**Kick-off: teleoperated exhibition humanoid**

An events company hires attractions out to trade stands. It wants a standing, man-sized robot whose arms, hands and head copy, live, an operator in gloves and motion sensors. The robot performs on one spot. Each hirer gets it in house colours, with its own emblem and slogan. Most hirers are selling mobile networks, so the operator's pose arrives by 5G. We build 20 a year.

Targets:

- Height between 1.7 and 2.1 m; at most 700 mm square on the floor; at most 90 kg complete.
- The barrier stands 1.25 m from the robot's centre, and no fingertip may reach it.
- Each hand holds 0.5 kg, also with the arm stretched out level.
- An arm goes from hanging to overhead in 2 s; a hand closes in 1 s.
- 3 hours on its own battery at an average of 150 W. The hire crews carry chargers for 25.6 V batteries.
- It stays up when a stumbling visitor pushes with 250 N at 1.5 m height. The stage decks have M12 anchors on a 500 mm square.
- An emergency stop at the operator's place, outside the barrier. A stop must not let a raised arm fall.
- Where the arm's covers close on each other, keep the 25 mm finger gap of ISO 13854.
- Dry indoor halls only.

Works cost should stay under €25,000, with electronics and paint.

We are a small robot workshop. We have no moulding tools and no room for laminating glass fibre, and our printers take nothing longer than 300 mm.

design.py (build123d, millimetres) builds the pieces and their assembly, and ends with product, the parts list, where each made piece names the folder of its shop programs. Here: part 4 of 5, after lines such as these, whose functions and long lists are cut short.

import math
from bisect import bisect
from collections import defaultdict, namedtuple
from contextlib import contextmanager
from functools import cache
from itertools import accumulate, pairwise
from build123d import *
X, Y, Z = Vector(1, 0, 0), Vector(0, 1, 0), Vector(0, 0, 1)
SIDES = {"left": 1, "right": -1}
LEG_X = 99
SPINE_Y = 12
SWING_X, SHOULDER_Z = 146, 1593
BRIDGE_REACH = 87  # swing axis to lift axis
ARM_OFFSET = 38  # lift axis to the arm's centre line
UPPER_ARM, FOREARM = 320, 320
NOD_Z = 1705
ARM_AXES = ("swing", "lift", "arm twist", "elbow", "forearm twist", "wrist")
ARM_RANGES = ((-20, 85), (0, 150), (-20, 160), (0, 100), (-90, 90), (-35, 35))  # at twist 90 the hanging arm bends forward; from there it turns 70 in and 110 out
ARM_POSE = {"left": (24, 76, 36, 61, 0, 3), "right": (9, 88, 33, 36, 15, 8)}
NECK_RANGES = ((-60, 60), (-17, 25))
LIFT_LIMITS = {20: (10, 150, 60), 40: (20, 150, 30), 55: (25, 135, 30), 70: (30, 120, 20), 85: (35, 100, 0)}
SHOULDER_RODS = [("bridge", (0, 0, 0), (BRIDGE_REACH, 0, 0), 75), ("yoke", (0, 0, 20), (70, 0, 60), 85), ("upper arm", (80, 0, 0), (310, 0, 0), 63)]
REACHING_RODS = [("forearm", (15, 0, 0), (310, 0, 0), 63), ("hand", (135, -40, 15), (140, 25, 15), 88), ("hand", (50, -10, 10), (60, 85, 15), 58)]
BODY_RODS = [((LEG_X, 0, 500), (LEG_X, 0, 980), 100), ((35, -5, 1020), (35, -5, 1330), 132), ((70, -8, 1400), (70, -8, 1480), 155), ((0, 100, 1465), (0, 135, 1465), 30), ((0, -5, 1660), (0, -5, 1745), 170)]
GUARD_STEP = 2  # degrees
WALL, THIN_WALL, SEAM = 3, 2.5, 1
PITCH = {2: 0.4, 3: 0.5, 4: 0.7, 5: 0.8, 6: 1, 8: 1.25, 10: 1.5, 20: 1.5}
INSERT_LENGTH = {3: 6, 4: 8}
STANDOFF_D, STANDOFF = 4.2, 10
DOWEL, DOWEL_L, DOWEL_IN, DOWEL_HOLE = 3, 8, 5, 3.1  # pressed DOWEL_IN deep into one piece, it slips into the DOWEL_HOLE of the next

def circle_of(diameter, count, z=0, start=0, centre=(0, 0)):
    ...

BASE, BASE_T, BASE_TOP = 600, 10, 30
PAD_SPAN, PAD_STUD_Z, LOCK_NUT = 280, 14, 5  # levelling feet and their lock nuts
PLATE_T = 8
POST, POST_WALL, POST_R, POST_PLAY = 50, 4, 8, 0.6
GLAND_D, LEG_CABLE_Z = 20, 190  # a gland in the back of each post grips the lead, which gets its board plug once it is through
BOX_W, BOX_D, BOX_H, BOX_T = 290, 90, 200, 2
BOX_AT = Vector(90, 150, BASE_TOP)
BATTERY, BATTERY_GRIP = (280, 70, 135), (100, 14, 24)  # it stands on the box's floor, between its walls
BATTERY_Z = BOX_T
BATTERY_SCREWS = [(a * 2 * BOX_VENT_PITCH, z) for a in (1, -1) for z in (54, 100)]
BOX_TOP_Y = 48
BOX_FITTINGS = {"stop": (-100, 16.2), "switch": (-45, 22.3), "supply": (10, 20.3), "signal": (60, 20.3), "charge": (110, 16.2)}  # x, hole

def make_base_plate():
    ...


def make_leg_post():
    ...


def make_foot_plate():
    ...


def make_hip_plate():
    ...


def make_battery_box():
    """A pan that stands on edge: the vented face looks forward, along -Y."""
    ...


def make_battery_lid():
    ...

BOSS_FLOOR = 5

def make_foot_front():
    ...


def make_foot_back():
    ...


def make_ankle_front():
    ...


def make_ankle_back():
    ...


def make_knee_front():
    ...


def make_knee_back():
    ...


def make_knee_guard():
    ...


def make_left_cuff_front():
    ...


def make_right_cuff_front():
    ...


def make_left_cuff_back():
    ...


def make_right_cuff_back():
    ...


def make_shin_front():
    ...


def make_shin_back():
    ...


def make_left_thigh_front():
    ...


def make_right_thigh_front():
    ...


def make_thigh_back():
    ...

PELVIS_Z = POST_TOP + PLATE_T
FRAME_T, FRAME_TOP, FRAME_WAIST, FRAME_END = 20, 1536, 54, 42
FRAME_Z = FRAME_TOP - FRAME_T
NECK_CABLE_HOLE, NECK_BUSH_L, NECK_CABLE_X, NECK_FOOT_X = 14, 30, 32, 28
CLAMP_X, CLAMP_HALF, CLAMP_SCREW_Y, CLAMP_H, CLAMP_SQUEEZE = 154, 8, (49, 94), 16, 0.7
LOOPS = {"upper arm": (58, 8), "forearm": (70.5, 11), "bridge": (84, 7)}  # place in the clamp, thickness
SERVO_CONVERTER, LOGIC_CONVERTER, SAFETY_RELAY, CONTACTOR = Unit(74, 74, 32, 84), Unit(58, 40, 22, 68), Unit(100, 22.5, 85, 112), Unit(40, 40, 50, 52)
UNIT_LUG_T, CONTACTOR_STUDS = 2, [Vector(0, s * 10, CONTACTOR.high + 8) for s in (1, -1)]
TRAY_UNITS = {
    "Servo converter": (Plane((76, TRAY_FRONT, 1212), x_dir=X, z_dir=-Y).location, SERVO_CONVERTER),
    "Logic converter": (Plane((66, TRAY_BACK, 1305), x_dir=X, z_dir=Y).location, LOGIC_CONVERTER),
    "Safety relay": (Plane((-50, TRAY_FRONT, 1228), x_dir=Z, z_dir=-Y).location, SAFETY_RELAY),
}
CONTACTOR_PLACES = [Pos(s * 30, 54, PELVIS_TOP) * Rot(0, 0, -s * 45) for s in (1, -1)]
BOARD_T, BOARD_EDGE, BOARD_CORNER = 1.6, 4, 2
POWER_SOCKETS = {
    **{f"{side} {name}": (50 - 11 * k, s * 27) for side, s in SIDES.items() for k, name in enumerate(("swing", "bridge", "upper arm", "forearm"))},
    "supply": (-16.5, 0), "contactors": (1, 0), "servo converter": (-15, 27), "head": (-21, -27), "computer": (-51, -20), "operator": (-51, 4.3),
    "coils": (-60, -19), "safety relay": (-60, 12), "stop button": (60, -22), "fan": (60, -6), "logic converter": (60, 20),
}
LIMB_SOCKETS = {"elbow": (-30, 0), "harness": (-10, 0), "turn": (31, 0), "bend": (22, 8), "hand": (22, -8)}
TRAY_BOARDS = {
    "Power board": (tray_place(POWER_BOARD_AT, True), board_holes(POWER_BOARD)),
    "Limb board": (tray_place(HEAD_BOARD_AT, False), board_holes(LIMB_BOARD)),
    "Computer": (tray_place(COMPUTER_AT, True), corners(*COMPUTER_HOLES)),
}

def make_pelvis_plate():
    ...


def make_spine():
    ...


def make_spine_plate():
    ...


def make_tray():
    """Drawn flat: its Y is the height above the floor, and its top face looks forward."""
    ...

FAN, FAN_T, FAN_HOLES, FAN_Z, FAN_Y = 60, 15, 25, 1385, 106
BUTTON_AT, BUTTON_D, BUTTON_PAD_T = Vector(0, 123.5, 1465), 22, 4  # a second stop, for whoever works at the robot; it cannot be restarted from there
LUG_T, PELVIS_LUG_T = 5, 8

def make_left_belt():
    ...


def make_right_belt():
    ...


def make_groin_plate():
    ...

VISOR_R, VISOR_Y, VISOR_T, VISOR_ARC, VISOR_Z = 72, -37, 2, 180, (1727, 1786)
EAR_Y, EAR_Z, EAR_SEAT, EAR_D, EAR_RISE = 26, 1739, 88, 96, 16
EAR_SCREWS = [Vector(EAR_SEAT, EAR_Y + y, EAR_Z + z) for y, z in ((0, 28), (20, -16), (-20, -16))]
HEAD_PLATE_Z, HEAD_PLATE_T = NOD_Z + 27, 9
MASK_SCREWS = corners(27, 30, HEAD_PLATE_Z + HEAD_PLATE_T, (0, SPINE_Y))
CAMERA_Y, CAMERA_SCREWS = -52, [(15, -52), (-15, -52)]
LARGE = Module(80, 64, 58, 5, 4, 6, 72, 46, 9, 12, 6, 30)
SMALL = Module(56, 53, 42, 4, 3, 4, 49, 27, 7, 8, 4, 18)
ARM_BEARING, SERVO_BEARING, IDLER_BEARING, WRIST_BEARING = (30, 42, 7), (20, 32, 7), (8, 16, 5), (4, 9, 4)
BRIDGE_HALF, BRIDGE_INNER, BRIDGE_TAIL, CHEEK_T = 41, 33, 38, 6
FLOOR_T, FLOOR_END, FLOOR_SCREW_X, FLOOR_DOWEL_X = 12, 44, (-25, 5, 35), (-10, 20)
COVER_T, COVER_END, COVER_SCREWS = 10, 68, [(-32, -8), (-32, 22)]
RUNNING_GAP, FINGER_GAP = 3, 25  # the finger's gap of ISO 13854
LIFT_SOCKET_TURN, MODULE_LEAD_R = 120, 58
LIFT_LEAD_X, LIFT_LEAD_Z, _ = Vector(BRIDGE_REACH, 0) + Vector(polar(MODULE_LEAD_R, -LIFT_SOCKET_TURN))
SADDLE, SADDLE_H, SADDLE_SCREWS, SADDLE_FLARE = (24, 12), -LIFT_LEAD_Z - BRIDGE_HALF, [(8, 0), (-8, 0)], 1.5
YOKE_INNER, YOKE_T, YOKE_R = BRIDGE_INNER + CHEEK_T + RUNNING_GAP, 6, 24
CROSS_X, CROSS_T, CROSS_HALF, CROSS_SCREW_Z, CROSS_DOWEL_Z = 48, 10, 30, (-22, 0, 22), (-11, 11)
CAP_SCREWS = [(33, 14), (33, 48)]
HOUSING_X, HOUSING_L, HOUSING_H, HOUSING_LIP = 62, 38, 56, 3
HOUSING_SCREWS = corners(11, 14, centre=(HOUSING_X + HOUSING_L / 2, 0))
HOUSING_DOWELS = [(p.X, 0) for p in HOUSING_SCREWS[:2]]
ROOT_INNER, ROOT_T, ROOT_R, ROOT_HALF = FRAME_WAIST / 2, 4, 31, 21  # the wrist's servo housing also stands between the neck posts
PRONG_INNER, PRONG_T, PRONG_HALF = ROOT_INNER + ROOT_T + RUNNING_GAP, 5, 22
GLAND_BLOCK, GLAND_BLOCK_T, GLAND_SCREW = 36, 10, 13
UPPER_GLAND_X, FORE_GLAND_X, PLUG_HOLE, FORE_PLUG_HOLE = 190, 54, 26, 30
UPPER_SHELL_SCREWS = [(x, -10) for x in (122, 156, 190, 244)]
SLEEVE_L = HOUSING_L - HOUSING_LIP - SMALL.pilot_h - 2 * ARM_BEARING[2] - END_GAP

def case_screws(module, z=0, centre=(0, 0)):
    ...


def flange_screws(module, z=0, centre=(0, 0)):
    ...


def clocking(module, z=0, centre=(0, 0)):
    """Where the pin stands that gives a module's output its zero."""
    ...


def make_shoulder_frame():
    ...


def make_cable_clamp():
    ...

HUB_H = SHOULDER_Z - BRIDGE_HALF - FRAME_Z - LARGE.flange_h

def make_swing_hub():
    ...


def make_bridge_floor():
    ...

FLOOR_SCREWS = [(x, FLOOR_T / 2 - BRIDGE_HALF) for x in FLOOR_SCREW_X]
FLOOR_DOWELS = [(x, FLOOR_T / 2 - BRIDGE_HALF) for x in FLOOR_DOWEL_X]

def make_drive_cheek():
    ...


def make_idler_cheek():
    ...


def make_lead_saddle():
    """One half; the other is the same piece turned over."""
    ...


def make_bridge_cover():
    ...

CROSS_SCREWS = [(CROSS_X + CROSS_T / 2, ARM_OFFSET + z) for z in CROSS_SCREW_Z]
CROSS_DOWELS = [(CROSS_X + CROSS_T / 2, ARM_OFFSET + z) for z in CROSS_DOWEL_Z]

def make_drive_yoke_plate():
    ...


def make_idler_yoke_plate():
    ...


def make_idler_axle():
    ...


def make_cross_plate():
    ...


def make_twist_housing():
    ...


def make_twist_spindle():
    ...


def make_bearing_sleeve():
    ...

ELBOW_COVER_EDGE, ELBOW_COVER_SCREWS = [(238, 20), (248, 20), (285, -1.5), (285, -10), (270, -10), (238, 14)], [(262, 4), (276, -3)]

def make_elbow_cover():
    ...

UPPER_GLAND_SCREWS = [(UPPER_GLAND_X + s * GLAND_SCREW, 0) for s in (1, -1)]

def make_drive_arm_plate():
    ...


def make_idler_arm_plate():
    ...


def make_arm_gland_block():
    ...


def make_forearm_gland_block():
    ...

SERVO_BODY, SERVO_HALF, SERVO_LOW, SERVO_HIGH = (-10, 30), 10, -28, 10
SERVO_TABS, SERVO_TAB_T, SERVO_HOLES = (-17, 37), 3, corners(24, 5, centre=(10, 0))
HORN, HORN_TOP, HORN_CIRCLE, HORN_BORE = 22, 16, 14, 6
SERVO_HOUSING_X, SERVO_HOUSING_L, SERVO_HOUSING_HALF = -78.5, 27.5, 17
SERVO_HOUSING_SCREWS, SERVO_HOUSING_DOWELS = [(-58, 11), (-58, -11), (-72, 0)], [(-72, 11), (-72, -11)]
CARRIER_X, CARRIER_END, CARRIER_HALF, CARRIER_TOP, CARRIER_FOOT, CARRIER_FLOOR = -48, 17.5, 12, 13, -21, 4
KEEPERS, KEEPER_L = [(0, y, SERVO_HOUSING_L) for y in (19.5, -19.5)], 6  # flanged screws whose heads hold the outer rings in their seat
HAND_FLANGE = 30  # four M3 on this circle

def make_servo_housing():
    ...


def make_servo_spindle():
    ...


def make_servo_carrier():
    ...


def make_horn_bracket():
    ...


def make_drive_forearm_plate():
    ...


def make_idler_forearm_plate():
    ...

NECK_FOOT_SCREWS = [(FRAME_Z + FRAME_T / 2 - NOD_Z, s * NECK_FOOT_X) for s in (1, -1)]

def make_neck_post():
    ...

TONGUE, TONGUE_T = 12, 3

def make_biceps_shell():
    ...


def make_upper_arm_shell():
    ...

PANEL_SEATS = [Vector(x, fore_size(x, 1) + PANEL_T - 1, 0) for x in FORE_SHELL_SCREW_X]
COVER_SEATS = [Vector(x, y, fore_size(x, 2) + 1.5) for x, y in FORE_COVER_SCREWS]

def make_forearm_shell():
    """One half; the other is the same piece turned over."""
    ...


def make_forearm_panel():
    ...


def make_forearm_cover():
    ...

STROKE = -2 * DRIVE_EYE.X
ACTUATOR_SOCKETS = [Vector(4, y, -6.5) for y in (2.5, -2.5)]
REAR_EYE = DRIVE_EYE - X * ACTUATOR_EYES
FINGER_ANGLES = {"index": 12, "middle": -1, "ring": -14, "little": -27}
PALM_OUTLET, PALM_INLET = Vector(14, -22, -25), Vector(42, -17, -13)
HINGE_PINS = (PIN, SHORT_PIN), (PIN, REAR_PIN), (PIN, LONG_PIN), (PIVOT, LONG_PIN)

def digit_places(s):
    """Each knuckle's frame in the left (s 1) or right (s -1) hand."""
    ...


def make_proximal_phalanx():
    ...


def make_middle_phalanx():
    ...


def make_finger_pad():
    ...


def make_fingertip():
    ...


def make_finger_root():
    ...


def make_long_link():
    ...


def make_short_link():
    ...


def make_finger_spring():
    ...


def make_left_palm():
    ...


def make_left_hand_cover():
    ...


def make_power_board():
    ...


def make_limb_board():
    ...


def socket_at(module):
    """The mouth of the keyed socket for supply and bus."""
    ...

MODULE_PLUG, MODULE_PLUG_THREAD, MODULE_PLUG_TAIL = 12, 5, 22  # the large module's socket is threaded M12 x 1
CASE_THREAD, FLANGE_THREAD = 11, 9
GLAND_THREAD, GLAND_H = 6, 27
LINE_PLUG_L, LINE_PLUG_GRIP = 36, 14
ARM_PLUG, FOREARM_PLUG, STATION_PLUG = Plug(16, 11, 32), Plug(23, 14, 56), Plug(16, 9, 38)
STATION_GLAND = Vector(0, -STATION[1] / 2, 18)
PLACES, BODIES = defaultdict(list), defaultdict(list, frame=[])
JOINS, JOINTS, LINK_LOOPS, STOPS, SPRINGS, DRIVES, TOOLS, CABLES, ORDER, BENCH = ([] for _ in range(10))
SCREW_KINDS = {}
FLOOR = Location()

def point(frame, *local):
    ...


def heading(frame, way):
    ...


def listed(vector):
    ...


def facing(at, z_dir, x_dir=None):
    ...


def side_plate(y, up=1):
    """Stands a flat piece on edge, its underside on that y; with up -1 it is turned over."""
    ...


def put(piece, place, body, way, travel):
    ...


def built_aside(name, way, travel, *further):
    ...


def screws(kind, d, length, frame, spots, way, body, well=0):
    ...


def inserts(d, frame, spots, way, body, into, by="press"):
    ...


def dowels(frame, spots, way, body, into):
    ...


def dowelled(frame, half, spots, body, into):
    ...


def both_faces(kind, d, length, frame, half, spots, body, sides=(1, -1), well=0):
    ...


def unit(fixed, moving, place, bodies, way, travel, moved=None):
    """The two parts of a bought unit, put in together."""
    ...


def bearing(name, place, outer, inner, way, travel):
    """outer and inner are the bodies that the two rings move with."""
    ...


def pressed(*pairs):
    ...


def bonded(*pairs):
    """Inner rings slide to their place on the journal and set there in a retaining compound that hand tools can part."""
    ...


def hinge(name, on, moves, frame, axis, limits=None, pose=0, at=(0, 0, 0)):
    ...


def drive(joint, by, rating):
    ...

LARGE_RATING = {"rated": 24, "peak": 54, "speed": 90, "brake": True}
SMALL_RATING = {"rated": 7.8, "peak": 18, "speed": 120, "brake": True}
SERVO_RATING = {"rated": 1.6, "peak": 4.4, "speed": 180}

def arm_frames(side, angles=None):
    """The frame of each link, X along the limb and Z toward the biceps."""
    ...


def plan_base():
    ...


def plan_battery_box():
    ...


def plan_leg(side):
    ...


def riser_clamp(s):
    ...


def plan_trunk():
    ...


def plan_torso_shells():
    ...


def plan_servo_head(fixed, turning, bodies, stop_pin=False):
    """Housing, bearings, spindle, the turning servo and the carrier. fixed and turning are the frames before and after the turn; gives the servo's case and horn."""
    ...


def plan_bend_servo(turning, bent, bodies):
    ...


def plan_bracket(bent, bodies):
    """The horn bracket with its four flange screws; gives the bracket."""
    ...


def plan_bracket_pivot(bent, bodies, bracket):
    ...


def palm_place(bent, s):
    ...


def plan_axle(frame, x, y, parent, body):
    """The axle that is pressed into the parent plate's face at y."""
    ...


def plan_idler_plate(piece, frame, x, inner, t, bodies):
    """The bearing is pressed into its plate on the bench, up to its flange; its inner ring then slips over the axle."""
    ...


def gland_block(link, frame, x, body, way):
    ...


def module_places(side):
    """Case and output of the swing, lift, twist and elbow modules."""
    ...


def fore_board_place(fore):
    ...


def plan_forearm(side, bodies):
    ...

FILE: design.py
def plan_upper_arm(side, bodies):
    _, yoke, upper, *_ = arm_frames(side)
    b_yoke, b_upper = bodies[1:3]
    out, across, outer = heading(upper, X), heading(upper, Y), PRONG_INNER + PRONG_T
    along = lambda x: upper * facing((x, 0, 0), X, Z)
    on_yoke = lambda x: yoke * facing((x, 0, ARM_OFFSET), X, Z)
    case, output = module_places(side)["arm twist"]
    with built_aside(f"{side} forearm", out, 10):
        plan_forearm(side, bodies)
    put("Drive arm plate", upper * side_plate(outer), b_upper, across, 10)
    both_faces("Cap screw", 4, 12, upper, outer, flange_screws(SMALL, 0, (UPPER_ARM, 0)), b_upper, (1,))
    with built_aside(f"{side} twist unit", -across, 10):
        housing = put("Twist housing", along(HOUSING_X), b_upper, out, 10)
        dowelled(upper, PRONG_INNER, HOUSING_DOWELS, b_upper, housing)
        first = HOUSING_X + HOUSING_LIP
        rings = [bearing("Arm bearing", along(first), b_upper, b_yoke, out, 40)]
        put("Bearing sleeve", along(first + ARM_BEARING[2]), b_upper, out, 35)
        rings.append(bearing("Arm bearing", along(first + ARM_BEARING[2] + SLEEVE_L), b_upper, b_yoke, out, 15))
        drive(f"{side} arm twist", unit("Small module case", "Small module output", case, (b_upper, b_yoke), out, 15, output), SMALL_RATING)
        screws("Cap screw", 3, 45, along(HOUSING_X), case_screws(SMALL), -Z, b_upper)
        spindle = put("Twist spindle", on_yoke(CROSS_X + CROSS_T), b_yoke, -out, 40)
        pressed(*((ring, housing) for ring, _ in rings))
        bonded(*((ring, spindle) for _, ring in rings))
        dowels(on_yoke(CROSS_X + CROSS_T), clocking(SMALL), -Z, b_yoke, spindle)
        dowelled(yoke, YOKE_INNER, CROSS_DOWELS, b_yoke, put("Cross plate", on_yoke(CROSS_X), b_yoke, -out, 10))
        screws("Cap screw", 4, 50, on_yoke(CROSS_X), flange_screws(SMALL), -Z, b_yoke)
    gland_block("Arm", upper, UPPER_GLAND_X, b_upper, -across)
    with built_aside(f"{side} elbow cover", -across, 10):
        cover = put("Elbow cover", upper, b_upper, -across, 10)
        for way in (1, -1):
            inserts(3, upper, [(x, way * PRONG_INNER, z) for x, z in ELBOW_COVER_SCREWS], way * Y, b_upper, cover)
    both_faces("Button screw", 3, 10, upper, outer, ELBOW_COVER_SCREWS, b_upper, (1,))
    plan_idler_plate("Idler arm plate", upper, UPPER_ARM, PRONG_INNER, PRONG_T, bodies[2:4])
    both_faces("Button screw", 4, 12, upper, outer, [*HOUSING_SCREWS, *UPPER_GLAND_SCREWS], b_upper)
    both_faces("Button screw", 3, 10, upper, outer, ELBOW_COVER_SCREWS, b_upper, (-1,))


def plan_arm_shells(side, bodies):
    _, _, upper, fore, *_ = arm_frames(side)
    b_upper, b_fore = bodies[2:4]
    put("Biceps shell", upper, b_upper, heading(upper, Z), 80)
    put("Upper arm shell", upper, b_upper, heading(upper, -Z), 70)
    both_faces("Button screw", 3, 10, upper, PRONG_INNER + PRONG_T + TONGUE_T + WALL, UPPER_SHELL_SCREWS, b_upper, well=10)
    for half in (fore, fore * Rot(180, 0, 0)):
        shell = put("Forearm shell", half, b_fore, heading(half, Y), 50)
        JOINS.append([put("Forearm panel", half, b_fore, heading(half, Y), 10), shell, "glue"])
        for seat, length in zip(PANEL_SEATS, (25, 20)):
            screws("Button screw", 3, length, half, [seat], Y, b_fore)
    for half in (fore, fore * Rot(180, 0, 0)):
        put("Forearm cover", half, b_fore, heading(half, Z), 20)
        screws("Tapping screw", 2.9, 9.5, half, COVER_SEATS, Z, b_fore)


def arm_bodies(side):
    return [f"{side} {link}" for link in ("bridge", "yoke", "upper arm", "forearm", "wrist carrier", "hand")]


def saddle_place(bridge, s):
    return bridge * Pos(LIFT_LEAD_X, s * (BRIDGE_INNER + CHEEK_T / 2), LIFT_LEAD_Z)


def plan_arm(side):
    s, frames, bodies, modules = SIDES[side], arm_frames(side), arm_bodies(side), module_places(side)
    (bridge, yoke, *_), (b_bridge, b_yoke, *_) = frames, bodies
    for axis_name, on, moves, frame, axis, limits, pose in zip(ARM_AXES, ["frame", *bodies], bodies, frames, (-s * Z, -Y, s * X, -Y, s * X, -s * Z), ARM_RANGES, ARM_POSE[side]):
        at = X * (HOUSING_X + HOUSING_L / 2) if axis_name == "arm twist" else X * (CARRIER_X - 10) if axis_name == "forearm twist" else Z * (FRAME_TOP - 6 - SHOULDER_Z) if axis_name == "swing" else (0, 0, 0)
        hinge(f"{side} {axis_name}", on, moves, frame, axis, limits, pose, at)
    across = heading(bridge, Y)
    drive(f"{side} swing", unit("Large module case", "Large module output", modules["swing"][0], ("frame", b_bridge), -Z, 15, modules["swing"][1]), LARGE_RATING)
    screws("Cap screw", 4, 30, FLOOR, case_screws(LARGE, FRAME_TOP, (s * SWING_X, SPINE_Y)), Z, "frame")
    put("Swing plug", modules["swing"][0] * facing(socket_at(LARGE), -Z, X), "frame", heading(modules["swing"][0], X), 8)
    hub = put("Swing hub", bridge * Pos(0, 0, -BRIDGE_HALF - HUB_H), b_bridge, Z, 25)
    dowels(bridge, clocking(LARGE, -BRIDGE_HALF), Z, b_bridge, hub)
    cheek = BRIDGE_INNER + CHEEK_T
    with built_aside(f"{side} bridge", Z, 10):
        put("Drive cheek", bridge * side_plate(cheek), b_bridge, across, 10)
        drive(f"{side} lift", unit("Large module case", "Large module output", modules["lift"][0], (b_bridge, b_yoke), -across, 15, modules["lift"][1]), LARGE_RATING)
        both_faces("Button screw", 4, 14, bridge, cheek, case_screws(LARGE, 0, (BRIDGE_REACH, 0)), b_bridge, (1,))
        put("Lift plug", modules["lift"][0] * facing(socket_at(LARGE), s * Z, X), b_bridge, heading(modules["lift"][0], X), 8)
        with built_aside(f"{side} bridge floor", -across, 10):
            dowelled(bridge, BRIDGE_INNER, FLOOR_DOWELS, b_bridge, put("Bridge floor", bridge * facing((0, 0, FLOOR_T - BRIDGE_HALF), -Z, X), b_bridge, -across, 10))
        idler = put("Idler cheek", bridge * side_plate(-BRIDGE_INNER), b_bridge, -across, 10)
        both_faces("Button screw", 5, 16, bridge, cheek, FLOOR_SCREWS, b_bridge)
        plan_axle(bridge, BRIDGE_REACH, -cheek, idler, b_bridge)
        saddle = saddle_place(bridge, s)
        for half in (saddle, saddle * Rot(180, 0, 0)):
            put("Lead saddle", half, b_bridge, -Z, 10)
        screws("Button screw", 3, 25, saddle, [(x, y, -SADDLE_H) for x, y in SADDLE_SCREWS], -Z, b_bridge)
        put("Drive yoke plate", yoke * side_plate(YOKE_INNER + YOKE_T), b_yoke, across, 10)
        both_faces("Cap screw", 4, 14, yoke, YOKE_INNER + YOKE_T, flange_screws(LARGE), b_yoke, (1,))
    screws("Cap screw", 4, 45, bridge, flange_screws(LARGE, FLOOR_T - BRIDGE_HALF), Z, b_bridge)
    with built_aside(f"{side} bridge cover", Z, 75):
        cover = put("Bridge cover", bridge, b_bridge, Z, 10)
        for way in (1, -1):
            inserts(4, bridge, [(x, way * BRIDGE_INNER, z) for x, z in COVER_SCREWS], way * Y, b_bridge, cover)
    both_faces("Button screw", 4, 12, bridge, cheek, COVER_SCREWS, b_bridge)
    with built_aside(f"{side} arm", -across, 90):
        plan_upper_arm(side, bodies)
    both_faces("Button screw", 5, 16, yoke, YOKE_INNER + YOKE_T, CROSS_SCREWS, b_yoke, (1,))
    plan_idler_plate("Idler yoke plate", yoke, 0, YOKE_INNER, YOKE_T, (b_yoke, b_bridge))
    both_faces("Button screw", 5, 16, yoke, YOKE_INNER + YOKE_T, CROSS_SCREWS, b_yoke, (-1,))
    plan_arm_shells(side, bodies)
    put("Shoulder cap", yoke, b_yoke, heading(yoke, Z), 130)
    both_faces("Cap screw", 3, 10, yoke, YOKE_INNER + YOKE_T + BOSS_FLOOR, CAP_SCREWS, b_yoke, well=18)


NECK = facing((0, SPINE_Y, NOD_Z), X, Z)


def plan_neck():
    hinge("neck turn", "frame", "neck", NECK, X, NECK_RANGES[0], at=X * (CARRIER_X - 10))
    hinge("neck nod", "neck", "head", NECK, Z, NECK_RANGES[1])
    outer = ROOT_INNER + ROOT_T
    with built_aside("neck", Z, 25):
        drive("neck turn", plan_servo_head(NECK, NECK, ("frame", "neck", "head")), {**SERVO_RATING, "speed": 120})
        drive("neck nod", plan_bend_servo(NECK, NECK, ("neck", "head")), {**SERVO_RATING, "speed": 90})
        for y, way in ((outer, Y), (-ROOT_INNER, -Y)):
            put("Neck post", NECK * side_plate(y), "frame", heading(NECK, way), 10)
        both_faces("Button screw", 3, 10, NECK, outer, SERVO_HOUSING_SCREWS, "frame")
    both_faces("Button screw", 4, 12, NECK, outer, NECK_FOOT_SCREWS, "frame")


def plan_head():
    top = HEAD_PLATE_Z + HEAD_PLATE_T
    with built_aside("head plate", Z, 45):
        base = put("Head plate", FLOOR, "head", Z, 10)
        inserts(3, FLOOR, MASK_SCREWS + [(x, y, top) for x, y in CAMERA_SCREWS], Z, "head", base)
        inserts(3, FLOOR, circle_of(HAND_FLANGE, 4, HEAD_PLATE_Z, 45, (0, SPINE_Y)), -Z, "head", base)
        bracket = plan_bracket(NECK, ("neck", "head"))
    plan_bracket_pivot(NECK, ("neck", "head"), bracket)
    ear_spots = lambda spots, s, rise=0: [(s * (p.X + rise), p.Y, p.Z) for p in spots]
    with built_aside("face", Z, 130):
        mask = put("Face mask", FLOOR, "head", Z, 10)
        for s in (1, -1):
            inserts(3, FLOOR, ear_spots(EAR_SCREWS[1:], s), s * X, "head", mask, "glue")
        JOINS.append([put("Visor", Pos(0, VISOR_Y, VISOR_Z[0]) * Rot(0, 0, -90 - VISOR_ARC / 2), "head", Z, 35), mask, "glue"])
    screws("Cap screw", 3, 10, FLOOR, [p + Z * LUG_T for p in MASK_SCREWS], Z, "head")
    put("Camera", Pos(0, CAMERA_Y, top), "head", Z, 50)
    screws("Button screw", 3, 8, FLOOR, [(x, y, top + 2) for x, y in CAMERA_SCREWS], Z, "head")
    with built_aside("helmet", Z, 40):
        helmet = put("Helmet", FLOOR, "head", Z, 10)
        for s in (1, -1):
            inserts(3, FLOOR, ear_spots(EAR_SCREWS[:1], s), s * X, "head", helmet, "glue")
    for side, s in SIDES.items():
        ear = put(f"{side.capitalize()} ear", FLOOR, "head", s * X, 25)
        screws("Cap screw", 3, 10, FLOOR, ear_spots(EAR_SCREWS, s, LUG_T), s * X, "head", 15)
        JOINS.append([put("Ear cap", facing((s * (EAR_SEAT + EAR_RISE), EAR_Y, EAR_Z), s * X, Z), "head", s * X, 14), ear, "snap"])


# ---------------------------------------------------------------- cables

# The points that each lead is dressed through, in the frame of what carries it; those of a pair are given for the left side
ROUTES = {
    "charge": [(96, 44, 166)],
    "plus in box": [(-12, 48, 168)],
    "minus in box": [(24, 48, 162)],
    "supply bow": [(101, 194, 276)],
    "supply loop": [(141, 96, 265), (142, 94, 237), (119, 89, 203)],
    "supply riser": [(88, 17, 1103), (85, 31, 1120), (82, 38, 1141)],
    "stop in box": [(-70, 70, 146), (26, 67, 155)],
    "stop bow": [(141, 185, 282), (104, 150, 276)],
    "stop loop": [(-25, 118, 230), (-72, 102, 198)],
    "stop riser": [(-70, 54, 1109), (-35, 39, 1120), (53, 34, 1147)],
    "contactor feed": [(62, 46, 1185), (42, 62, 1125)],
    "contactor link": [(0, 47, 1100)],
    "contactor return": [(54, 48, 1196), (-22, 64, 1130)],
    "left coil": [(64, 30, 1120), (70, 46, 1070)],
    "right coil": [(36, 40, 1127), (-39, 39, 1109), (-70, 46, 1065)],
    "safety relay": [(-49, -34, 1132), (-43, -6, 1107), (-17, 38, 1112), (54, 39, 1124)],
    "servo converter in": [(61, -23, 1138), (62, -5, 1112), (70, 30, 1116), (92, 43, 1163)],
    "servo converter out": [(44, -34, 1135), (42, -9, 1096), (65, 44, 1101), (101, 48, 1156)],
    "logic converter": [(123, 29, 1274), (121, 21, 1307)],
    "computer": [(30, 44, 1170), (-40, 44, 1225)],
    "fan": [(58, 50, 1282), (24, 92, 1320)],
    "stop button": [(40, 42, 1288), (6, 56, 1420)],
    "station bow": [(-5, 231, 295), (4, 265, 271), (50, 324, 93)],
    "station lead": [(-30, 560, 3.5), (-220, 620, 3.5)],
    "head": [(26, 44, 1208), (-34, 44, 1282)],
    "neck turn": [(-69, 40, 1345), (1, 42, 1410), (44, 32, 1450), (41, 14, 1488)],
    "neck nod": [(-78, 29, 1335), (-54, 20, 1430), (-43, 12, 1484)],
    "neck nod loop": [(-31, 4, 1660), (-8, -18, 1668), (25, -5, 1670), (20, 36, 1674)],
    "camera": [(-83, 44, 1204), (-61, 36, 1330), (-50, 26, 1440), (-43, 16, 1484)],
    "camera loop": [(-32, 18, 1655), (-34, 42, 1690)],
    "camera in head": [(-10, 58, 1730), (0, 30, 1760)],
    "left swing": [(86, 40, 1293)],
    "left bridge": [(96, 72, 1281)],
    "left upper arm": [(85, 53, 1272)],
    "left forearm": [(84, 66, 1264)],
    "right swing": [(35, 33, 1270), (-55, 51, 1348)],
    "right bridge": [(39, 41, 1269), (-44, 57, 1368)],
    "right upper arm": [(25, 47, 1264), (-84, 53, 1351)],
    "right forearm": [(39, 66, 1258), (-73, 72, 1340)],
    "swing riser": [(104, 44, 1396)],
    "bridge riser": [(84, 86, 1387)],
    "upper arm riser": [(88, 56, 1353)],
    "forearm riser": [(83, 75, 1375)],
    "left bridge loop": [(217, 117, 1504), (268, 117, 1519), (257, 70, 1544)],
    "left upper arm loop": [(338, 51, 1301), (427, -14, 1371)],
    "left forearm loop": [(264, 63, 1371), (440, -54, 1316), (618, -186, 1510)],
    "right bridge loop": [(-217, 119, 1492), (-261, 133, 1520), (-242, 94, 1551)],
    "right upper arm loop": [(-397, 36, 1331), (-462, 40, 1415)],
    "right forearm loop": [(-338, 121, 1389), (-487, 95, 1348), (-647, -22, 1542)],
    "elbow": [(99, 8, 10), (69, -2, 29), (45, -12, 31)],
    "forearm twist": [(182, 3, 12)],
    "wrist": [(178, 0, -19), (234, 1, -30), (261, -7, -29)],
    "wrist loop": [(-41, -28, -6), (-42, -9, 28), (-39, 26, 17), (-29, 24, 0)],
    "hand": [(176, 0, -5), (234, 7, -30), (265, 1, -31)],
    "hand loop": [(-35, -29, -8), (-28, -12, 29), (-24, 21, 21), (-12, 30, -4)],
    "palm": [(45, -17, -12)],
    "thumb jumper": [(52, 24, -13), (56, 6, -13), (43, -5, -12)],
    "arm twist": [(174, 2, 32)],
    "harness": [(74, 7, 33), (110, 16, 26)],
}
RED_LEAD, BLACK_LEAD, GREY_LEAD = "red rubber", "black rubber", "grey rubber"
CABLE_BEND = 3.15  # radius, in diameters
SUPPLY_LEAD, STOP_LEAD, HEAVY_CORE, JUMPER = 11, 7, 4.3, 1.3  # the stop lead has six cores; a jumper is a flat lead of three
# The stop station goes to the operator's place, beyond the arms' reach of 1.1 m; it lies stowed behind the robot, where no hand reaches, with its 4 m lead coiled
STATION_AT, COIL_AT, COIL_R, COIL_TURNS, COIL_PITCH = Pos(-280, 800, 0), Vector(-20, 410, STOP_LEAD / 2), 90, 6, STOP_LEAD + 0.5
STOP_SOCKET_AT = Pos(BOX_AT + Vector(BOX_FITTINGS["stop"][0], BOX_TOP_Y, BOX_H))
LINE_PLUGS = {"Supply plug": facing((112, 162, 295), (1, -3, -0.2), (3, 1, 0)), "Stop plug": facing((62, 138, 264), (-1, -0.2, -0.2), (-0.2, 1, 0))}


def via(body, frame, route, flip=(1, 1, 1)):
    return [(body, point(frame, [k * v for k, v in zip(flip, spot)]), None) for spot in ROUTES[route]]


def port(body, frame, at, way=None):
    """A point with the way that the lead runs there; at its last point, the way back out."""
    return [(body, point(frame, at), way and heading(frame, way))]


def plug(body, place, spot):
    return port(body, place, (*spot, BOARD_T), Z)


def through(body, frame, mouth, way, length):
    return port(body, frame, mouth, way) + port(body, frame, Vector(mouth) + way * length, way)


def cable(d, finish, *stretches):
    stops = sum(stretches, [])
    spans = [b[1] - a[1] for a, b in zip(stops, stops[1:])]
    free = [spans[0], *(a / a.length**2 + b / b.length**2 for a, b in zip(spans, spans[1:])), spans[-1]]
    ways = [natural if way is None else way * (-1 if k == len(spans) else 1) for k, ((_, _, way), natural) in enumerate(zip(stops, free))]
    CABLES.append({"d": d, "finish": finish, "through": [[body, listed(at), listed(way.normalized())] for (body, at, _), way in zip(stops, ways)]})


def fixed(route, s=1):
    return via("frame", FLOOR, route, (s, 1, 1))


def power_plug(name, along=0, across=0):
    x, y = POWER_SOCKETS[name]
    return plug("frame", TRAY_BOARDS["Power board"][0], (x + along, y + across))


def plan_supply_leads():
    box, lid = Pos(BOX_AT), BATTERY_Z + BATTERY[2]
    fitting = lambda name, dx, down: (BOX_FITTINGS[name][0] + dx, BOX_TOP_Y, BOX_H - down)
    gland = lambda name: through("frame", box, fitting(name, 0, GLAND_THREAD - 2), Z, GLAND_THREAD - 2 + GLAND_H)
    core = lambda way: port("frame", box, fitting("supply", way * HEAVY_CORE / 2, GLAND_THREAD - 2), -Z)
    to_plug = lambda piece: port("frame", LINE_PLUGS[piece], (0, 0, 0), Z) + port("frame", LINE_PLUGS[piece], Z * LINE_PLUG_GRIP, -Z)
    from_plug = lambda piece: through("frame", LINE_PLUGS[piece], Z * (LINE_PLUG_L - LINE_PLUG_GRIP), Z, LINE_PLUG_GRIP)

    def up_leg(s, d):
        leg, bend, slot = Pos(s * LEG_X, 0, 0), CABLE_BEND * d, next(y for y, size in LOOPS.values() if size == d)
        entry = through("frame", leg, (0, POST / 2 + GLAND_H, LEG_CABLE_Z), -Y, GLAND_H + POST_WALL)
        clamp = through("frame", riser_clamp(s), (s * CLAMP_HALF, slot, (CLAMP_SQUEEZE - d) / 2), -s * X, 2 * CLAMP_HALF)
        return entry + port("frame", leg, (0, POST / 2 - POST_WALL - bend, LEG_CABLE_Z + bend), Z) + port("frame", leg, (0, 0, PELVIS_Z), Z) + clamp

    cable(HEAVY_CORE, RED_LEAD, port("frame", box, (-80, BOX_TOP_Y, lid), Z), port("frame", box, fitting("switch", -9.5, 32), -X))
    cable(HEAVY_CORE, RED_LEAD, port("frame", box, fitting("switch", 9.5, 32), X), via("frame", box, "plus in box"), core(-1))
    cable(HEAVY_CORE, BLACK_LEAD, port("frame", box, (36, BOX_TOP_Y, lid), Z), via("frame", box, "minus in box"), core(1))
    cable(4, RED_LEAD, port("frame", box, (88, 40, lid)), via("frame", box, "charge"), port("frame", box, fitting("charge", -6, 14)))
    cable(SUPPLY_LEAD, RED_LEAD, gland("supply"), fixed("supply bow"), to_plug("Supply plug"))
    cable(SUPPLY_LEAD, RED_LEAD, from_plug("Supply plug"), fixed("supply loop"), up_leg(1, SUPPLY_LEAD), fixed("supply riser"), power_plug("supply"))
    in_box = port("frame", box, fitting("stop", 0, 18), -Z) + via("frame", box, "stop in box")
    cable(STOP_LEAD, RED_LEAD, in_box, gland("signal"), fixed("stop bow"), to_plug("Stop plug"))
    cable(STOP_LEAD, RED_LEAD, from_plug("Stop plug"), fixed("stop loop"), up_leg(-1, STOP_LEAD), fixed("stop riser"), power_plug("operator"))


def plan_safety_leads():
    (left, right), (outer, inner) = CONTACTOR_PLACES, CONTACTOR_STUDS
    cable(HEAVY_CORE, RED_LEAD, power_plug("contactors", -3.6), fixed("contactor feed"), port("frame", left, outer, Z))
    cable(HEAVY_CORE, RED_LEAD, port("frame", left, inner, Z), fixed("contactor link"), port("frame", right, inner, Z))
    cable(HEAVY_CORE, RED_LEAD, power_plug("contactors", 3.6), fixed("contactor return"), port("frame", right, outer, Z))
    for (side, s), place in zip(SIDES.items(), CONTACTOR_PLACES):
        cable(3.5, GREY_LEAD, power_plug("coils", 0, 5 * s), fixed(f"{side} coil"), port("frame", Pos(place.position), (s * CONTACTOR.width / 2, 0, 25), s * X))
    cable(6, GREY_LEAD, port("frame", TRAY_UNITS["Safety relay"][0], (-SAFETY_RELAY.length / 2, 0, 30), -X), fixed("safety relay"), power_plug("safety relay"))
    cable(4, GREY_LEAD, power_plug("stop button"), fixed("stop button"), port("frame", FLOOR, BUTTON_AT - Y * 36, -Y))
    coil = [port("frame", Pos(COIL_AT + Z * (k * COIL_PITCH / 4)) * Rot(0, 0, -90 * k), X * COIL_R, Y) for k in range(4 * COIL_TURNS, -1, -1)]
    cable(STOP_LEAD, BLACK_LEAD, port("frame", STOP_SOCKET_AT, Z * STATION_PLUG.tail, Z), fixed("station bow"), *coil, fixed("station lead"), port("frame", STATION_AT, STATION_GLAND - Y * GLAND_H, -Y))


def plan_trunk_leads():
    computer, head_board = TRAY_BOARDS["Computer"][0], TRAY_BOARDS["Limb board"][0]
    up_neck = lambda x, y: through("frame", FLOOR, (x, SPINE_Y + y, FRAME_Z - PLATE_T), Z, PLATE_T + FRAME_T + 30)
    for name, d, x, across in (("in", 5, -16, -5.7), ("out", 7, -30, 2.9)):
        cable(d, BLACK_LEAD, port("frame", TRAY_UNITS["Servo converter"][0], (x, -SERVO_CONVERTER.width / 2, 16), -Y), fixed(f"servo converter {name}"), power_plug("servo converter", 0, across))
    cable(4, RED_LEAD, power_plug("logic converter"), fixed("logic converter"), port("frame", TRAY_UNITS["Logic converter"][0], (LOGIC_CONVERTER.length / 2, -14, 11), X))
    cable(5, GREY_LEAD, power_plug("computer"), fixed("computer"), port("frame", computer, (37, 0, 11), Z))
    cable(2.5, BLACK_LEAD, power_plug("fan"), fixed("fan"), port("frame", FLOOR, (20, FAN_Y - FAN_T / 2, FAN_Z - FAN / 2), -Z))
    cable(6, GREY_LEAD, power_plug("head"), fixed("head"), plug("frame", head_board, LIMB_SOCKETS["harness"]))
    cable(3, BLACK_LEAD, plug("frame", head_board, LIMB_SOCKETS["turn"]), fixed("neck turn"), up_neck(NECK_CABLE_X, 0), port("frame", NECK, TURN_SERVO_LEAD))
    cable(3, BLACK_LEAD, plug("frame", head_board, LIMB_SOCKETS["bend"]), fixed("neck nod"), up_neck(-NECK_CABLE_X, -2), via("neck", FLOOR, "neck nod loop"), port("neck", NECK, bend_servo_lead(-1)))
    camera = port("head", FLOOR, (0, CAMERA_Y + 2, HEAD_PLATE_Z + HEAD_PLATE_T + 18), Y)
    cable(3, BLACK_LEAD, port("frame", computer, (-34, -10, 17), Z), fixed("camera"), up_neck(-NECK_CABLE_X, 2), fixed("camera loop"), via("head", FLOOR, "camera in head"), camera)

TURN_SERVO_LEAD = Vector(SERVO_HOUSING_X - SERVO_TAB_T + SERVO_LOW, 0, 22)


def bend_servo_lead(s):
    return Vector(-22, s * SERVO_HALF, -8)


def plan_arm_leads(side):
    s, modules = SIDES[side], module_places(side)
    (bridge, _, upper, fore, wrist, bent), (b_bridge, _, b_upper, b_fore, b_wrist, b_hand) = arm_frames(side), arm_bodies(side)
    socket = lambda body, axis, module, way=X: port(body, modules[axis][0], socket_at(module), way)
    outside = lambda body, frame, x, size: port(body, frame, (x, 0, -GLAND_BLOCK_T / 2 - size.tail), -Z)
    inside = lambda body, frame, x: port(body, frame, (x, 0, GLAND_BLOCK_T / 2), Z)
    board, palm, handed = fore_board_place(fore), palm_place(bent, s), (1, s, 1)

    def loop(name, carriers, *rest):
        y, d = LOOPS[name]
        clamp = through("frame", FLOOR, (s * (CLAMP_X - CLAMP_HALF), SPINE_Y + y, FRAME_Z - (d - CLAMP_SQUEEZE) / 2), s * X, 2 * CLAMP_HALF)
        hanging = [(body, *stop) for body, (_, *stop) in zip(carriers, fixed(f"{side} {name} loop"))]  # it hangs free; its points are carried by the links
        cable(d, BLACK_LEAD, power_plug(f"{side} {name}"), fixed(f"{side} {name}"), fixed(f"{name} riser", s), clamp, hanging, *rest)

    cable(6, BLACK_LEAD, power_plug(f"{side} swing"), fixed(f"{side} swing"), fixed("swing riser", s), port("frame", modules["swing"][0], (MODULE_LEAD_R, 0, socket_at(LARGE).Z - MODULE_PLUG_TAIL), -Z))
    saddle = through(b_bridge, saddle_place(bridge, s), Y * (s * SADDLE[1] / 2), -s * Y, SADDLE[1])
    loop("bridge", (b_bridge,) * 3, saddle, port(b_bridge, bridge, (LIFT_LEAD_X, s * MODULE_PLUG_TAIL, LIFT_LEAD_Z), s * Y))
    loop("upper arm", (b_bridge,) * 2, outside(b_upper, upper, UPPER_GLAND_X, ARM_PLUG))
    loop("forearm", ("frame", "frame", b_fore), outside(b_fore, fore, FORE_GLAND_X, FOREARM_PLUG))
    cable(5, GREY_LEAD, inside(b_upper, upper, UPPER_GLAND_X), via(b_upper, upper, "arm twist"), socket(b_upper, "arm twist", SMALL, -Z))
    cable(6, GREY_LEAD, inside(b_fore, fore, FORE_GLAND_X), via(b_fore, fore, "harness"), plug(b_fore, board, LIMB_SOCKETS["harness"]))
    cable(4, GREY_LEAD, plug(b_fore, board, LIMB_SOCKETS["elbow"]), via(b_fore, fore, "elbow"), socket(b_fore, "elbow", SMALL, None))
    cable(3, GREY_LEAD, plug(b_fore, board, LIMB_SOCKETS["turn"]), via(b_fore, fore, "forearm twist"), port(b_fore, fore, TURN_SERVO_LEAD + X * FOREARM, -X))
    cable(3, BLACK_LEAD, plug(b_fore, board, LIMB_SOCKETS["bend"]), via(b_fore, fore, "wrist", handed), via(b_wrist, wrist, "wrist loop", handed), port(b_wrist, wrist, bend_servo_lead(s)))
    inlet, outlet = (Vector(x, s * y, z) for x, y, z in (PALM_INLET, PALM_OUTLET))
    into_palm = port(b_hand, palm, outlet, (inlet - outlet).normalized()) + port(b_hand, palm, inlet)
    bus = lambda name, k: port(b_hand, palm * digit_places(s)[name], REAR_EYE + ACTUATOR_SOCKETS[::s][k], -X)
    cable(3, BLACK_LEAD, plug(b_fore, board, LIMB_SOCKETS["hand"]), via(b_fore, fore, "hand", handed), via(b_wrist, wrist, "hand loop", handed), into_palm, via(b_hand, palm, "palm", handed), bus("little", 1))
    for a, b in pairwise(reversed(FINGER_ANGLES)):
        start, end = bus(a, 0), bus(b, 1)
        (_, p, u), (_, q, v) = start + end
        cable(JUMPER, GREY_LEAD, start, [(b_hand, (p + q) / 2 + (u + v) * ((q - p).length / 4.2), None)], end)
    cable(JUMPER, GREY_LEAD, bus("index", 0), via(b_hand, palm, "thumb jumper", handed), bus("thumb", 1))


def plan_cables():
    plan_supply_leads()
    plan_safety_leads()
    plan_trunk_leads()
    for side in SIDES:
        plan_arm_leads(side)


def plan():
    plan_base()
    for side in SIDES:
        plan_leg(side)
    plan_battery_box()
    plan_trunk()
    plan_neck()
    for side in SIDES:
        plan_arm(side)
    plan_torso_shells()
    plan_head()
    for piece, place in {**LINE_PLUGS, "Station plug": STOP_SOCKET_AT, "Stop station": STATION_AT}.items():
        put(piece, place, "frame", Z, 20)
    plan_cables()


BLUE, SILVER, GRAPHITE, BLACK, ANODISED = "#2523b8 paint", "#c4c6cb paint", "#34353a paint", "#131315 paint", "#17181b anodised aluminium"
STEEL, SHEET_STEEL, ALUMINIUM, BENT_ALUMINIUM = "mild steel S235", "steel DC01", "aluminium 6061-T6", "aluminium 5052-H32"
MADE = {
    (STEEL, BLACK): ["Base plate", "Leg post", "Foot plate", "Hip plate", "Pelvis plate", "Spine", "Spine plate"],
    (SHEET_STEEL, BLACK): ["Battery box", "Battery lid"],
    (BENT_ALUMINIUM, "aluminium"): ["Tray", "Horn bracket"],
    (ALUMINIUM, ANODISED): [
        "Shoulder frame", "Bridge floor", "Drive cheek", "Idler cheek", "Drive yoke plate", "Idler yoke plate", "Cross plate", "Twist housing", "Drive arm plate", "Idler arm plate",
        "Arm gland block", "Forearm gland block", "Drive forearm plate", "Idler forearm plate", "Servo housing", "Servo carrier", "Neck post", "Swing hub",
    ],
    (ALUMINIUM, "aluminium"): ["Twist spindle", "Bearing sleeve", "Servo spindle"],
    ("stainless steel 303", "stainless steel"): ["Idler axle"],
    ("stainless steel 304", "stainless steel"): ["Long link", "Short link"],
    ("spring steel", "steel"): ["Finger spring"],
    ("rubber", "#d8d9dc rubber"): ["Finger pad"],
    ("PA12", BLUE): [
        "Foot front", "Foot back", "Shin front", "Shin back", "Left thigh front", "Right thigh front", "Thigh back", "Left belt", "Right belt", "Groin plate", "Left flank", "Right flank", "Left chest", "Right chest",
        "Left lower back", "Right lower back", "Left upper back", "Right upper back", "Shoulder cap", "Biceps shell", "Forearm shell",
    ],
    ("PA12", BLACK): ["Left cuff front", "Right cuff front", "Left cuff back", "Right cuff back", "Breast panel", "Sternum panel", "Collar", "Nape panel", "Bridge cover", "Elbow cover", "Cable clamp", "Lead saddle", "Head plate"],
    ("PA12", "#55575c paint"): ["Knee front", "Knee back"],
    ("PA12", GRAPHITE): ["Ankle front", "Ankle back", "Upper arm shell", "Left ear", "Right ear"],
    ("PA12", SILVER): ["Knee guard", "Forearm panel", "Forearm cover", "Left palm", "Right palm", "Left hand cover", "Right hand cover", "Finger root", "Proximal phalanx", "Middle phalanx", "Fingertip"],
    ("resin", SILVER): ["Helmet", "Face mask"],
    ("PA12", "#eeeeee paint"): ["Ear cap"],
    ("acrylic", "#0b0b0e plastic"): ["Visor"],
    ("acrylic", "white plastic"): ["Badge", "Plaque"],
    ("FR4", "green plastic"): ["Power board", "Limb board"],
}


def threads(d, spots, along, length, male=False, pitch=None):
    return [{"male": male, "d": d, "pitch": pitch or PITCH[d], "from": listed(Vector(p)), "to": listed(Vector(p) + along * length)} for p in spots]


def coupling(size, male=False):
    start = 3 if male else 5
    return threads(size.d, [Z * start], Z, size.nose - start, male, 1)


def bought(name, grams, finish, material="steel", **more):
    return {"bought": name, "grams": grams, "finish": finish, "material": material, **more}


def bought_module(size, module, name, case_grams, output_grams):
    socket = threads(MODULE_PLUG, [socket_at(module)], -X, MODULE_PLUG_THREAD, True, 1) if module is LARGE else []
    return {
        f"{size} module case": bought(name, case_grams, ANODISED, "aluminium", threads=threads(module.screw, case_screws(module), -Z, CASE_THREAD) + socket),
        f"{size} module output": bought(name, output_grams, "steel", threads=threads(4, flange_screws(module, module.flange_h), -Z, FLANGE_THREAD)),
    }


def bought_bearing(piece, name, grams):
    return {f"{piece} outer ring": bought(name, 0.7 * grams, "steel"), f"{piece} inner ring": bought(name, 0.3 * grams, "steel")}


def pieces():
    servo, finger_drive = "bus servo 40 x 20 x 40, 7.4 V 2.5 A, steel gears 300:1, 12-bit magnetic encoder, disc horn", "micro linear servo actuator 33 x 22 x 12, 7.4 V 0.5 A, 15 mm stroke, 90 N, self-locking lead screw that holds 100 N without power, an eye at each end, position sensor, two bus sockets"
    top = [(0, 0, 0)]
    mounting = threads(GLAND_D, top, -Z, GLAND_BLOCK_T, True)
    module_plug = bought("angled hybrid plug M12 x 1 with coupling nut, keyed, two poles of 12 A and four for the bus", 14, "black plastic", "PA6", threads=threads(MODULE_PLUG, top, -X, MODULE_PLUG_THREAD, pitch=1))
    return {
        **{name: {"folder": name.lower().replace(" ", "_"), "material": material, "finish": finish} for (material, finish), names in MADE.items() for name in names},
        **{piece: {"bought": standard, "finish": "zinc steel" if piece.startswith("Tapping") else "blackened steel"} for piece, standard in SCREW_KINDS.items()},
        **{f"Insert M{d}": {"bought": f"INSERT M{d}x{length}"} for d, length in INSERT_LENGTH.items()},
        **{f"Hinge pin {d}x{length}": bought(f"stainless hinge pin {d} x {length}, knurled at one end", round(0.0062 * d * d * length, 2), "stainless steel") for d, length in HINGE_PINS},
        f"Pin {DOWEL}x{DOWEL_L}": {"bought": f"ISO2338 {DOWEL}x{DOWEL_L}"},
        "Lock nut": {"bought": "ISO4035 M10"},
        "Clinch nut": {"bought": "CLINCH M4"},
        "Standoff": {"bought": f"STANDOFF M3x{STANDOFF}"},
        **bought_module("Large", LARGE, "joint actuator 80 mm, 24 V 150 W brushless motor, strain wave gear 100:1, crossed roller output bearing for 120 N m, power-off brake, absolute encoder, CAN driver", 760, 190),
        **bought_module("Small", SMALL, "joint actuator 56 mm, 24 V 60 W brushless motor, strain wave gear 100:1, power-off brake, absolute encoder, CAN driver", 410, 70),
        **bought_bearing("Arm bearing", "ball bearing 6806-2Z, 30 x 42 x 7", 24),
        **bought_bearing("Servo bearing", "ball bearing 6804-2Z, 20 x 32 x 7", 18),
        **bought_bearing("Idler bearing", "flanged ball bearing F688-2Z, 8 x 16 x 5", 4.5),
        **bought_bearing("Wrist bearing", "flanged ball bearing F684-2Z, 4 x 9 x 4", 1.2),
        "Servo case": bought(servo, 68, "black plastic", "aluminium"),
        "Servo horn": bought(servo, 6, "aluminium", "aluminium", threads=threads(3, circle_of(HORN_CIRCLE, 4, HORN_TOP), -Z, HORN_TOP - SERVO_HIGH - 0.3)),
        "Finger drive case": bought(finger_drive, 20, "black plastic", "aluminium"),
        "Finger drive rod": bought(finger_drive, 2, "steel"),
        "Flanged screw": bought(f"flanged button head screw M4 x {KEEPER_L} to ISO 7380-2", 1.2, "blackened steel", threads=threads(4, top, -Z, KEEPER_L, True)),
        "Shoulder screw": bought("shoulder screw 4 x 5, M3", 1.3, "blackened steel", threads=threads(3, [(0, 0, -5)], -Z, 4, True)),
        "Levelling foot": bought("levelling foot M10, 50 mm pad", 90, "black plastic", threads=threads(10, [(0, 0, PAD_STUD_Z)], Z, BASE_TOP - PAD_STUD_Z, True)),
        "Cable gland": bought("nickel-plated brass cable gland M20 x 1.5 for 6 to 12 mm, thread 6 long", 32, "chrome", "brass", threads=threads(GLAND_D, top, -Z, GLAND_THREAD, True)),
        **{f"Panel nut M{d}": bought(f"panel lock nut M{d} x {pitch}", 3, "black plastic", "PA6", threads=threads(d, top, Z, 4, pitch=pitch)) for d, pitch in ((16, 1), (20, 1.5), (22, 1.5))},
        "Hip bush": bought("split push-in nylon cable bush for a 20 mm hole, 16 mm bore, 16 long", 2.5, "black plastic", "PA6"),
        "Cable bush": bought("ribbed push-in nylon cable bush for a 14 mm hole, 10 mm bore, 30 long", 2.5, "black plastic", "PA6"),
        "Stop button": bought("emergency stop switch 22 mm, latching, two break contacts 24 V 3 A", 50, "red plastic", "PA6", threads=threads(22, top, -Z, 12, True, 1.5)),
        "Stop station": bought("control station 68 x 106 x 53 with gland: latching emergency stop switch with two break contacts and flush reset button with one make contact, 24 V 3 A", 260, "yellow plastic", "PC"),
        "Station plug": bought("cable plug GX16, six poles of 5 A, keyed, with a clamp for 7 mm cable", 20, "chrome", "zinc", threads=coupling(STATION_PLUG)),
        "Stop socket": bought("socket GX16, six poles of 5 A, keyed", 14, "chrome", "zinc", threads=threads(16, top, -Z, 9, True, 1) + coupling(STATION_PLUG, True)),
        "Safety relay": bought("safety relay 24 V (to 30 V) 2 W, two channels, monitored reset and feedback loop, two 6 A outputs, on a screw-mounting adapter", 190, "yellow plastic", "PA6"),
        "Contactor": bought("DC contactor 50 A, breaks 200 A at 30 V, coil 24 V (to 32 V) 3 W with suppressor, mirror contact", 170, "black plastic", "PA6"),
        "Supply plug": bought("in-line plug pair, two poles, keyed, 60 A", 20, "white plastic", "PA6"),
        "Stop plug": bought("in-line plug pair, six poles, keyed, latching, 5 A", 10, "white plastic", "PA6"),
        "Swing plug": module_plug,
        "Lift plug": module_plug,
        "Arm socket": bought("panel socket M16, six poles of 5 A, keyed, M20 x 1.5 mounting thread", 24, "black plastic", "PA6", threads=mounting + coupling(ARM_PLUG, True)),
        "Arm plug": bought("cable plug M16, six poles of 5 A, keyed, with a grip for 6 to 8 mm cable", 16, "black plastic", "PA6", threads=coupling(ARM_PLUG)),
        "Forearm socket": bought("panel socket M23, seven poles of 20 A, keyed, M20 x 1.5 mounting thread", 40, "chrome", "zinc", threads=mounting + coupling(FOREARM_PLUG, True)),
        "Forearm plug": bought("plastic-sheathed cable plug M23, seven poles of 20 A, keyed, with a grip for 7 to 12 mm cable", 60, "black plastic", "zinc", threads=coupling(FOREARM_PLUG)),
        "Main switch": bought("battery isolator switch 22 mm, 32 V 60 A", 60, "black plastic", "PA6", threads=threads(22, top, -Z, 12, True, 1.5)),
        "Charge socket": bought("charging socket GX16, two poles, 30 V 7 A", 14, "chrome", "zinc", threads=threads(16, top, -Z, 9, True, 1)),
        "Battery": bought("LiFePO4 battery 25.6 V 20 Ah with protection board, thermistor, 50 A fuse and a charging port fused 7.5 A", 4600, "#3a1315 plastic", "ABS", threads=threads(4, [(x, BOX_T, z) for x, z in BATTERY_SCREWS], Y, 10)),
        "Computer": bought("single-board computer 5 V 10 W with 5G modem, USB, CAN, two outputs and two analogue inputs", 75, "green plastic", "FR4"),
        "Servo converter": bought("DC-DC converter 18-36 V to 7.4 V 25 A", 290, "aluminium", "aluminium"),
        "Logic converter": bought("DC-DC converter 18-36 V to 5 V 5 A", 100, "aluminium", "aluminium"),
        "Fan": bought("fan 60 x 15, 24 V (to 30 V) 1.5 W", 40, "black plastic", "PBT-GF30"),
        "Camera": bought("USB camera module 5 V 1 W", 18, "black plastic", "ABS"),
    }


def lift_limits(swing):
    return next(limits for reach, limits in LIFT_LIMITS.items() if swing <= reach)


def within_limits(angles):
    swing, lift, *rest = (min(max(angle, low), high) for angle, (low, high) in zip(angles, ARM_RANGES))
    least, most, _ = lift_limits(swing)
    return swing, min(max(lift, least), most), *rest


def guard_gap(arms):
    """The least gap between each forearm or hand and the body or the other arm."""
    body = [(Edge.make_line(*(Vector(s * x, y, z) for x, y, z in ends)), r) for s in (1, -1) for *ends, r in BODY_RODS]
    rods = []
    for (side, s), angles in zip(SIDES.items(), arms):
        *links, _, bent = arm_frames(side, angles)
        frames = dict(zip(("bridge", "yoke", "upper arm", "forearm"), links), hand=palm_place(bent, s))
        rods.append([(Edge.make_line(*(point(frames[link], x, s * y, z) for x, y, z in ends)), r) for link, *ends, r in REACHING_RODS + SHOULDER_RODS])
    return min(a.distance_to(b) - p - q for own, other in (rods, rods[::-1]) for a, p in own[: len(REACHING_RODS)] for b, q in body + other)


def guarded(start, goal):
    """Where both arms come to on the way from start to goal."""
    steps = max(1, *(math.ceil(abs(b - a) / GUARD_STEP) for ends in zip(start, goal) for a, b in zip(*ends)))
    reached = start
    for k in range(1, steps + 1):
        arms = [within_limits([a + (b - a) * k / steps for a, b in zip(*ends)]) for ends in zip(start, goal)]
        if guard_gap(arms) < FINGER_GAP:
            break
        reached = arms
    return reached


def routine(*moves):
    """What the controller makes of the operator's moves: left and right arm in the order of ARM_AXES, head (turn, nod), grips and seconds."""
    arms, show = list(ARM_POSE.values()), []
    for *goal, (turn, nod), grips, seconds in moves:
        arms = guarded(arms, goal)
        to_left, to_right = (lift_limits(swing)[2] for swing, *_ in arms)
        values = {f"{side} {axis}": angle - pose for side, angles in zip(SIDES, arms) for axis, angle, pose in zip(ARM_AXES, angles, ARM_POSE[side])}
        show.append({"move": {"neck turn": min(max(turn, -to_right), to_left), "neck nod": nod, **values, **grips}, "seconds": seconds})
    return show


def grip(side, fingers, thumb):
    return {**{f"{side} {name}": round(fingers * STROKE, 2) for name in FINGER_ANGLES}, f"{side} thumb": round(thumb * STROKE, 2)}


if __name__ == "__main__":
    plan()
    assembly = Compound(children=[
        PLACES["Base plate"][0] * make_base_plate(),  # Base plate-1
        *[place * make_foot_plate() for place in PLACES["Foot plate"]],  # Foot plate
        *[place * make_leg_post() for place in PLACES["Leg post"]],  # Leg post
        *[place * make_hip_plate() for place in PLACES["Hip plate"]],  # Hip plate
        *[place * make_ankle_back() for place in PLACES["Ankle back"]],  # Ankle back
        *[place * make_ankle_front() for place in PLACES["Ankle front"]],  # Ankle front
        *[place * make_foot_back() for place in PLACES["Foot back"]],  # Foot back
        *[place * make_foot_front() for place in PLACES["Foot front"]],  # Foot front
        *[place * make_knee_back() for place in PLACES["Knee back"]],  # Knee back
        *[place * make_knee_front() for place in PLACES["Knee front"]],  # Knee front
        *[place * make_knee_guard() for place in PLACES["Knee guard"]],  # Knee guard
        *[place * make_shin_back() for place in PLACES["Shin back"]],  # Shin back
        *[place * make_shin_front() for place in PLACES["Shin front"]],  # Shin front
        PLACES["Left cuff back"][0] * make_left_cuff_back(),  # Left cuff back-1
        PLACES["Left cuff front"][0] * make_left_cuff_front(),  # Left cuff front-1
        *[place * make_thigh_back() for place in PLACES["Thigh back"]],  # Thigh back
        PLACES["Left thigh front"][0] * make_left_thigh_front(),  # Left thigh front-1
        PLACES["Right cuff back"][0] * make_right_cuff_back(),  # Right cuff back-1
        PLACES["Right cuff front"][0] * make_right_cuff_front(),  # Right cuff front-1
        PLACES["Right thigh front"][0] * make_right_thigh_front(),  # Right thigh front-1
        PLACES["Battery box"][0] * make_battery_box(),  # Battery box-1
        PLACES["Battery lid"][0] * make_battery_lid(),  # Battery lid-1
        PLACES["Pelvis plate"][0] * make_pelvis_plate(),  # Pelvis plate-1
        PLACES["Spine"][0] * make_spine(),  # Spine-1
        PLACES["Spine plate"][0] * make_spine_plate(),  # Spine plate-1
        PLACES["Left belt"][0] * make_left_belt(),  # Left belt-1
        PLACES["Right belt"][0] * make_right_belt(),  # Right belt-1
        PLACES["Tray"][0] * make_tray(),  # Tray-1
        PLACES["Power board"][0] * make_power_board(),  # Power board-1
        *[place * make_limb_board() for place in PLACES["Limb board"]],  # Limb board
        PLACES["Groin plate"][0] * make_groin_plate(),  # Groin plate-1
        PLACES["Shoulder frame"][0] * make_shoulder_frame(),  # Shoulder frame-1
        *[place * make_cable_clamp() for place in PLACES["Cable clamp"]],  # Cable clamp
        *[place * make_servo_housing() for place in PLACES["Servo housing"]],  # Servo housing
        *[place * make_servo_spindle() for place in PLACES["Servo spindle"]],  # Servo spindle
        *[place * make_servo_carrier() for place in PLACES["Servo carrier"]],  # Servo carrier
        *[place * make_neck_post() for place in PLACES["Neck post"]],  # Neck post
        *[place * make_swing_hub() for place in PLACES["Swing hub"]],  # Swing hub
        *[place * make_drive_cheek() for place in PLACES["Drive cheek"]],  # Drive cheek
        *[place * make_bridge_floor() for place in PLACES["Bridge floor"]],  # Bridge floor
        *[place * make_idler_cheek() for place in PLACES["Idler cheek"]],  # Idler cheek
        *[place * make_idler_axle() for place in PLACES["Idler axle"]],  # Idler axle
        *[place * make_drive_yoke_plate() for place in PLACES["Drive yoke plate"]],  # Drive yoke plate
        *[place * make_bridge_cover() for place in PLACES["Bridge cover"]],  # Bridge cover
        *[place * make_lead_saddle() for place in PLACES["Lead saddle"]],  # Lead saddle
        *[place * make_drive_forearm_plate() for place in PLACES["Drive forearm plate"]],  # Drive forearm plate
        *[place * make_forearm_gland_block() for place in PLACES["Forearm gland block"]],  # Forearm gland block
        *[place * make_idler_forearm_plate() for place in PLACES["Idler forearm plate"]],  # Idler forearm plate
        PLACES["Left palm"][0] * make_left_palm(),  # Left palm-1
        *[place * make_fingertip() for place in PLACES["Fingertip"]],  # Fingertip
        *[place * make_finger_pad() for place in PLACES["Finger pad"]],  # Finger pad
        *[place * make_short_link() for place in PLACES["Short link"]],  # Short link
        *[place * make_middle_phalanx() for place in PLACES["Middle phalanx"]],  # Middle phalanx
        *[place * make_long_link() for place in PLACES["Long link"]],  # Long link
        *[place * make_finger_spring() for place in PLACES["Finger spring"]],  # Finger spring
        *[place * make_proximal_phalanx() for place in PLACES["Proximal phalanx"]],  # Proximal phalanx
        *[place * make_finger_root() for place in PLACES["Finger root"]],  # Finger root
        PLACES["Left hand cover"][0] * make_left_hand_cover(),  # Left hand cover-1
        *[place * make_horn_bracket() for place in PLACES["Horn bracket"]],  # Horn bracket
        *[place * make_drive_arm_plate() for place in PLACES["Drive arm plate"]],  # Drive arm plate
        *[place * make_twist_housing() for place in PLACES["Twist housing"]],  # Twist housing
        *[place * make_bearing_sleeve() for place in PLACES["Bearing sleeve"]],  # Bearing sleeve
        *[place * make_twist_spindle() for place in PLACES["Twist spindle"]],  # Twist spindle
        *[place * make_cross_plate() for place in PLACES["Cross plate"]],  # Cross plate
        *[place * make_arm_gland_block() for place in PLACES["Arm gland block"]],  # Arm gland block
        *[place * make_elbow_cover() for place in PLACES["Elbow cover"]],  # Elbow cover
        *[place * make_idler_arm_plate() for place in PLACES["Idler arm plate"]],  # Idler arm plate
        *[place * make_idler_yoke_plate() for place in PLACES["Idler yoke plate"]],  # Idler yoke plate
        *[place * make_biceps_shell() for place in PLACES["Biceps shell"]],  # Biceps shell
        *[place * make_upper_arm_shell() for place in PLACES["Upper arm shell"]],  # Upper arm shell
        *[place * make_forearm_shell() for place in PLACES["Forearm shell"]],  # Forearm shell
        *[place * make_forearm_panel() for place in PLACES["Forearm panel"]],  # Forearm panel
        *[place * make_forearm_cover() for place in PLACES["Forearm cover"]],  # Forearm cover
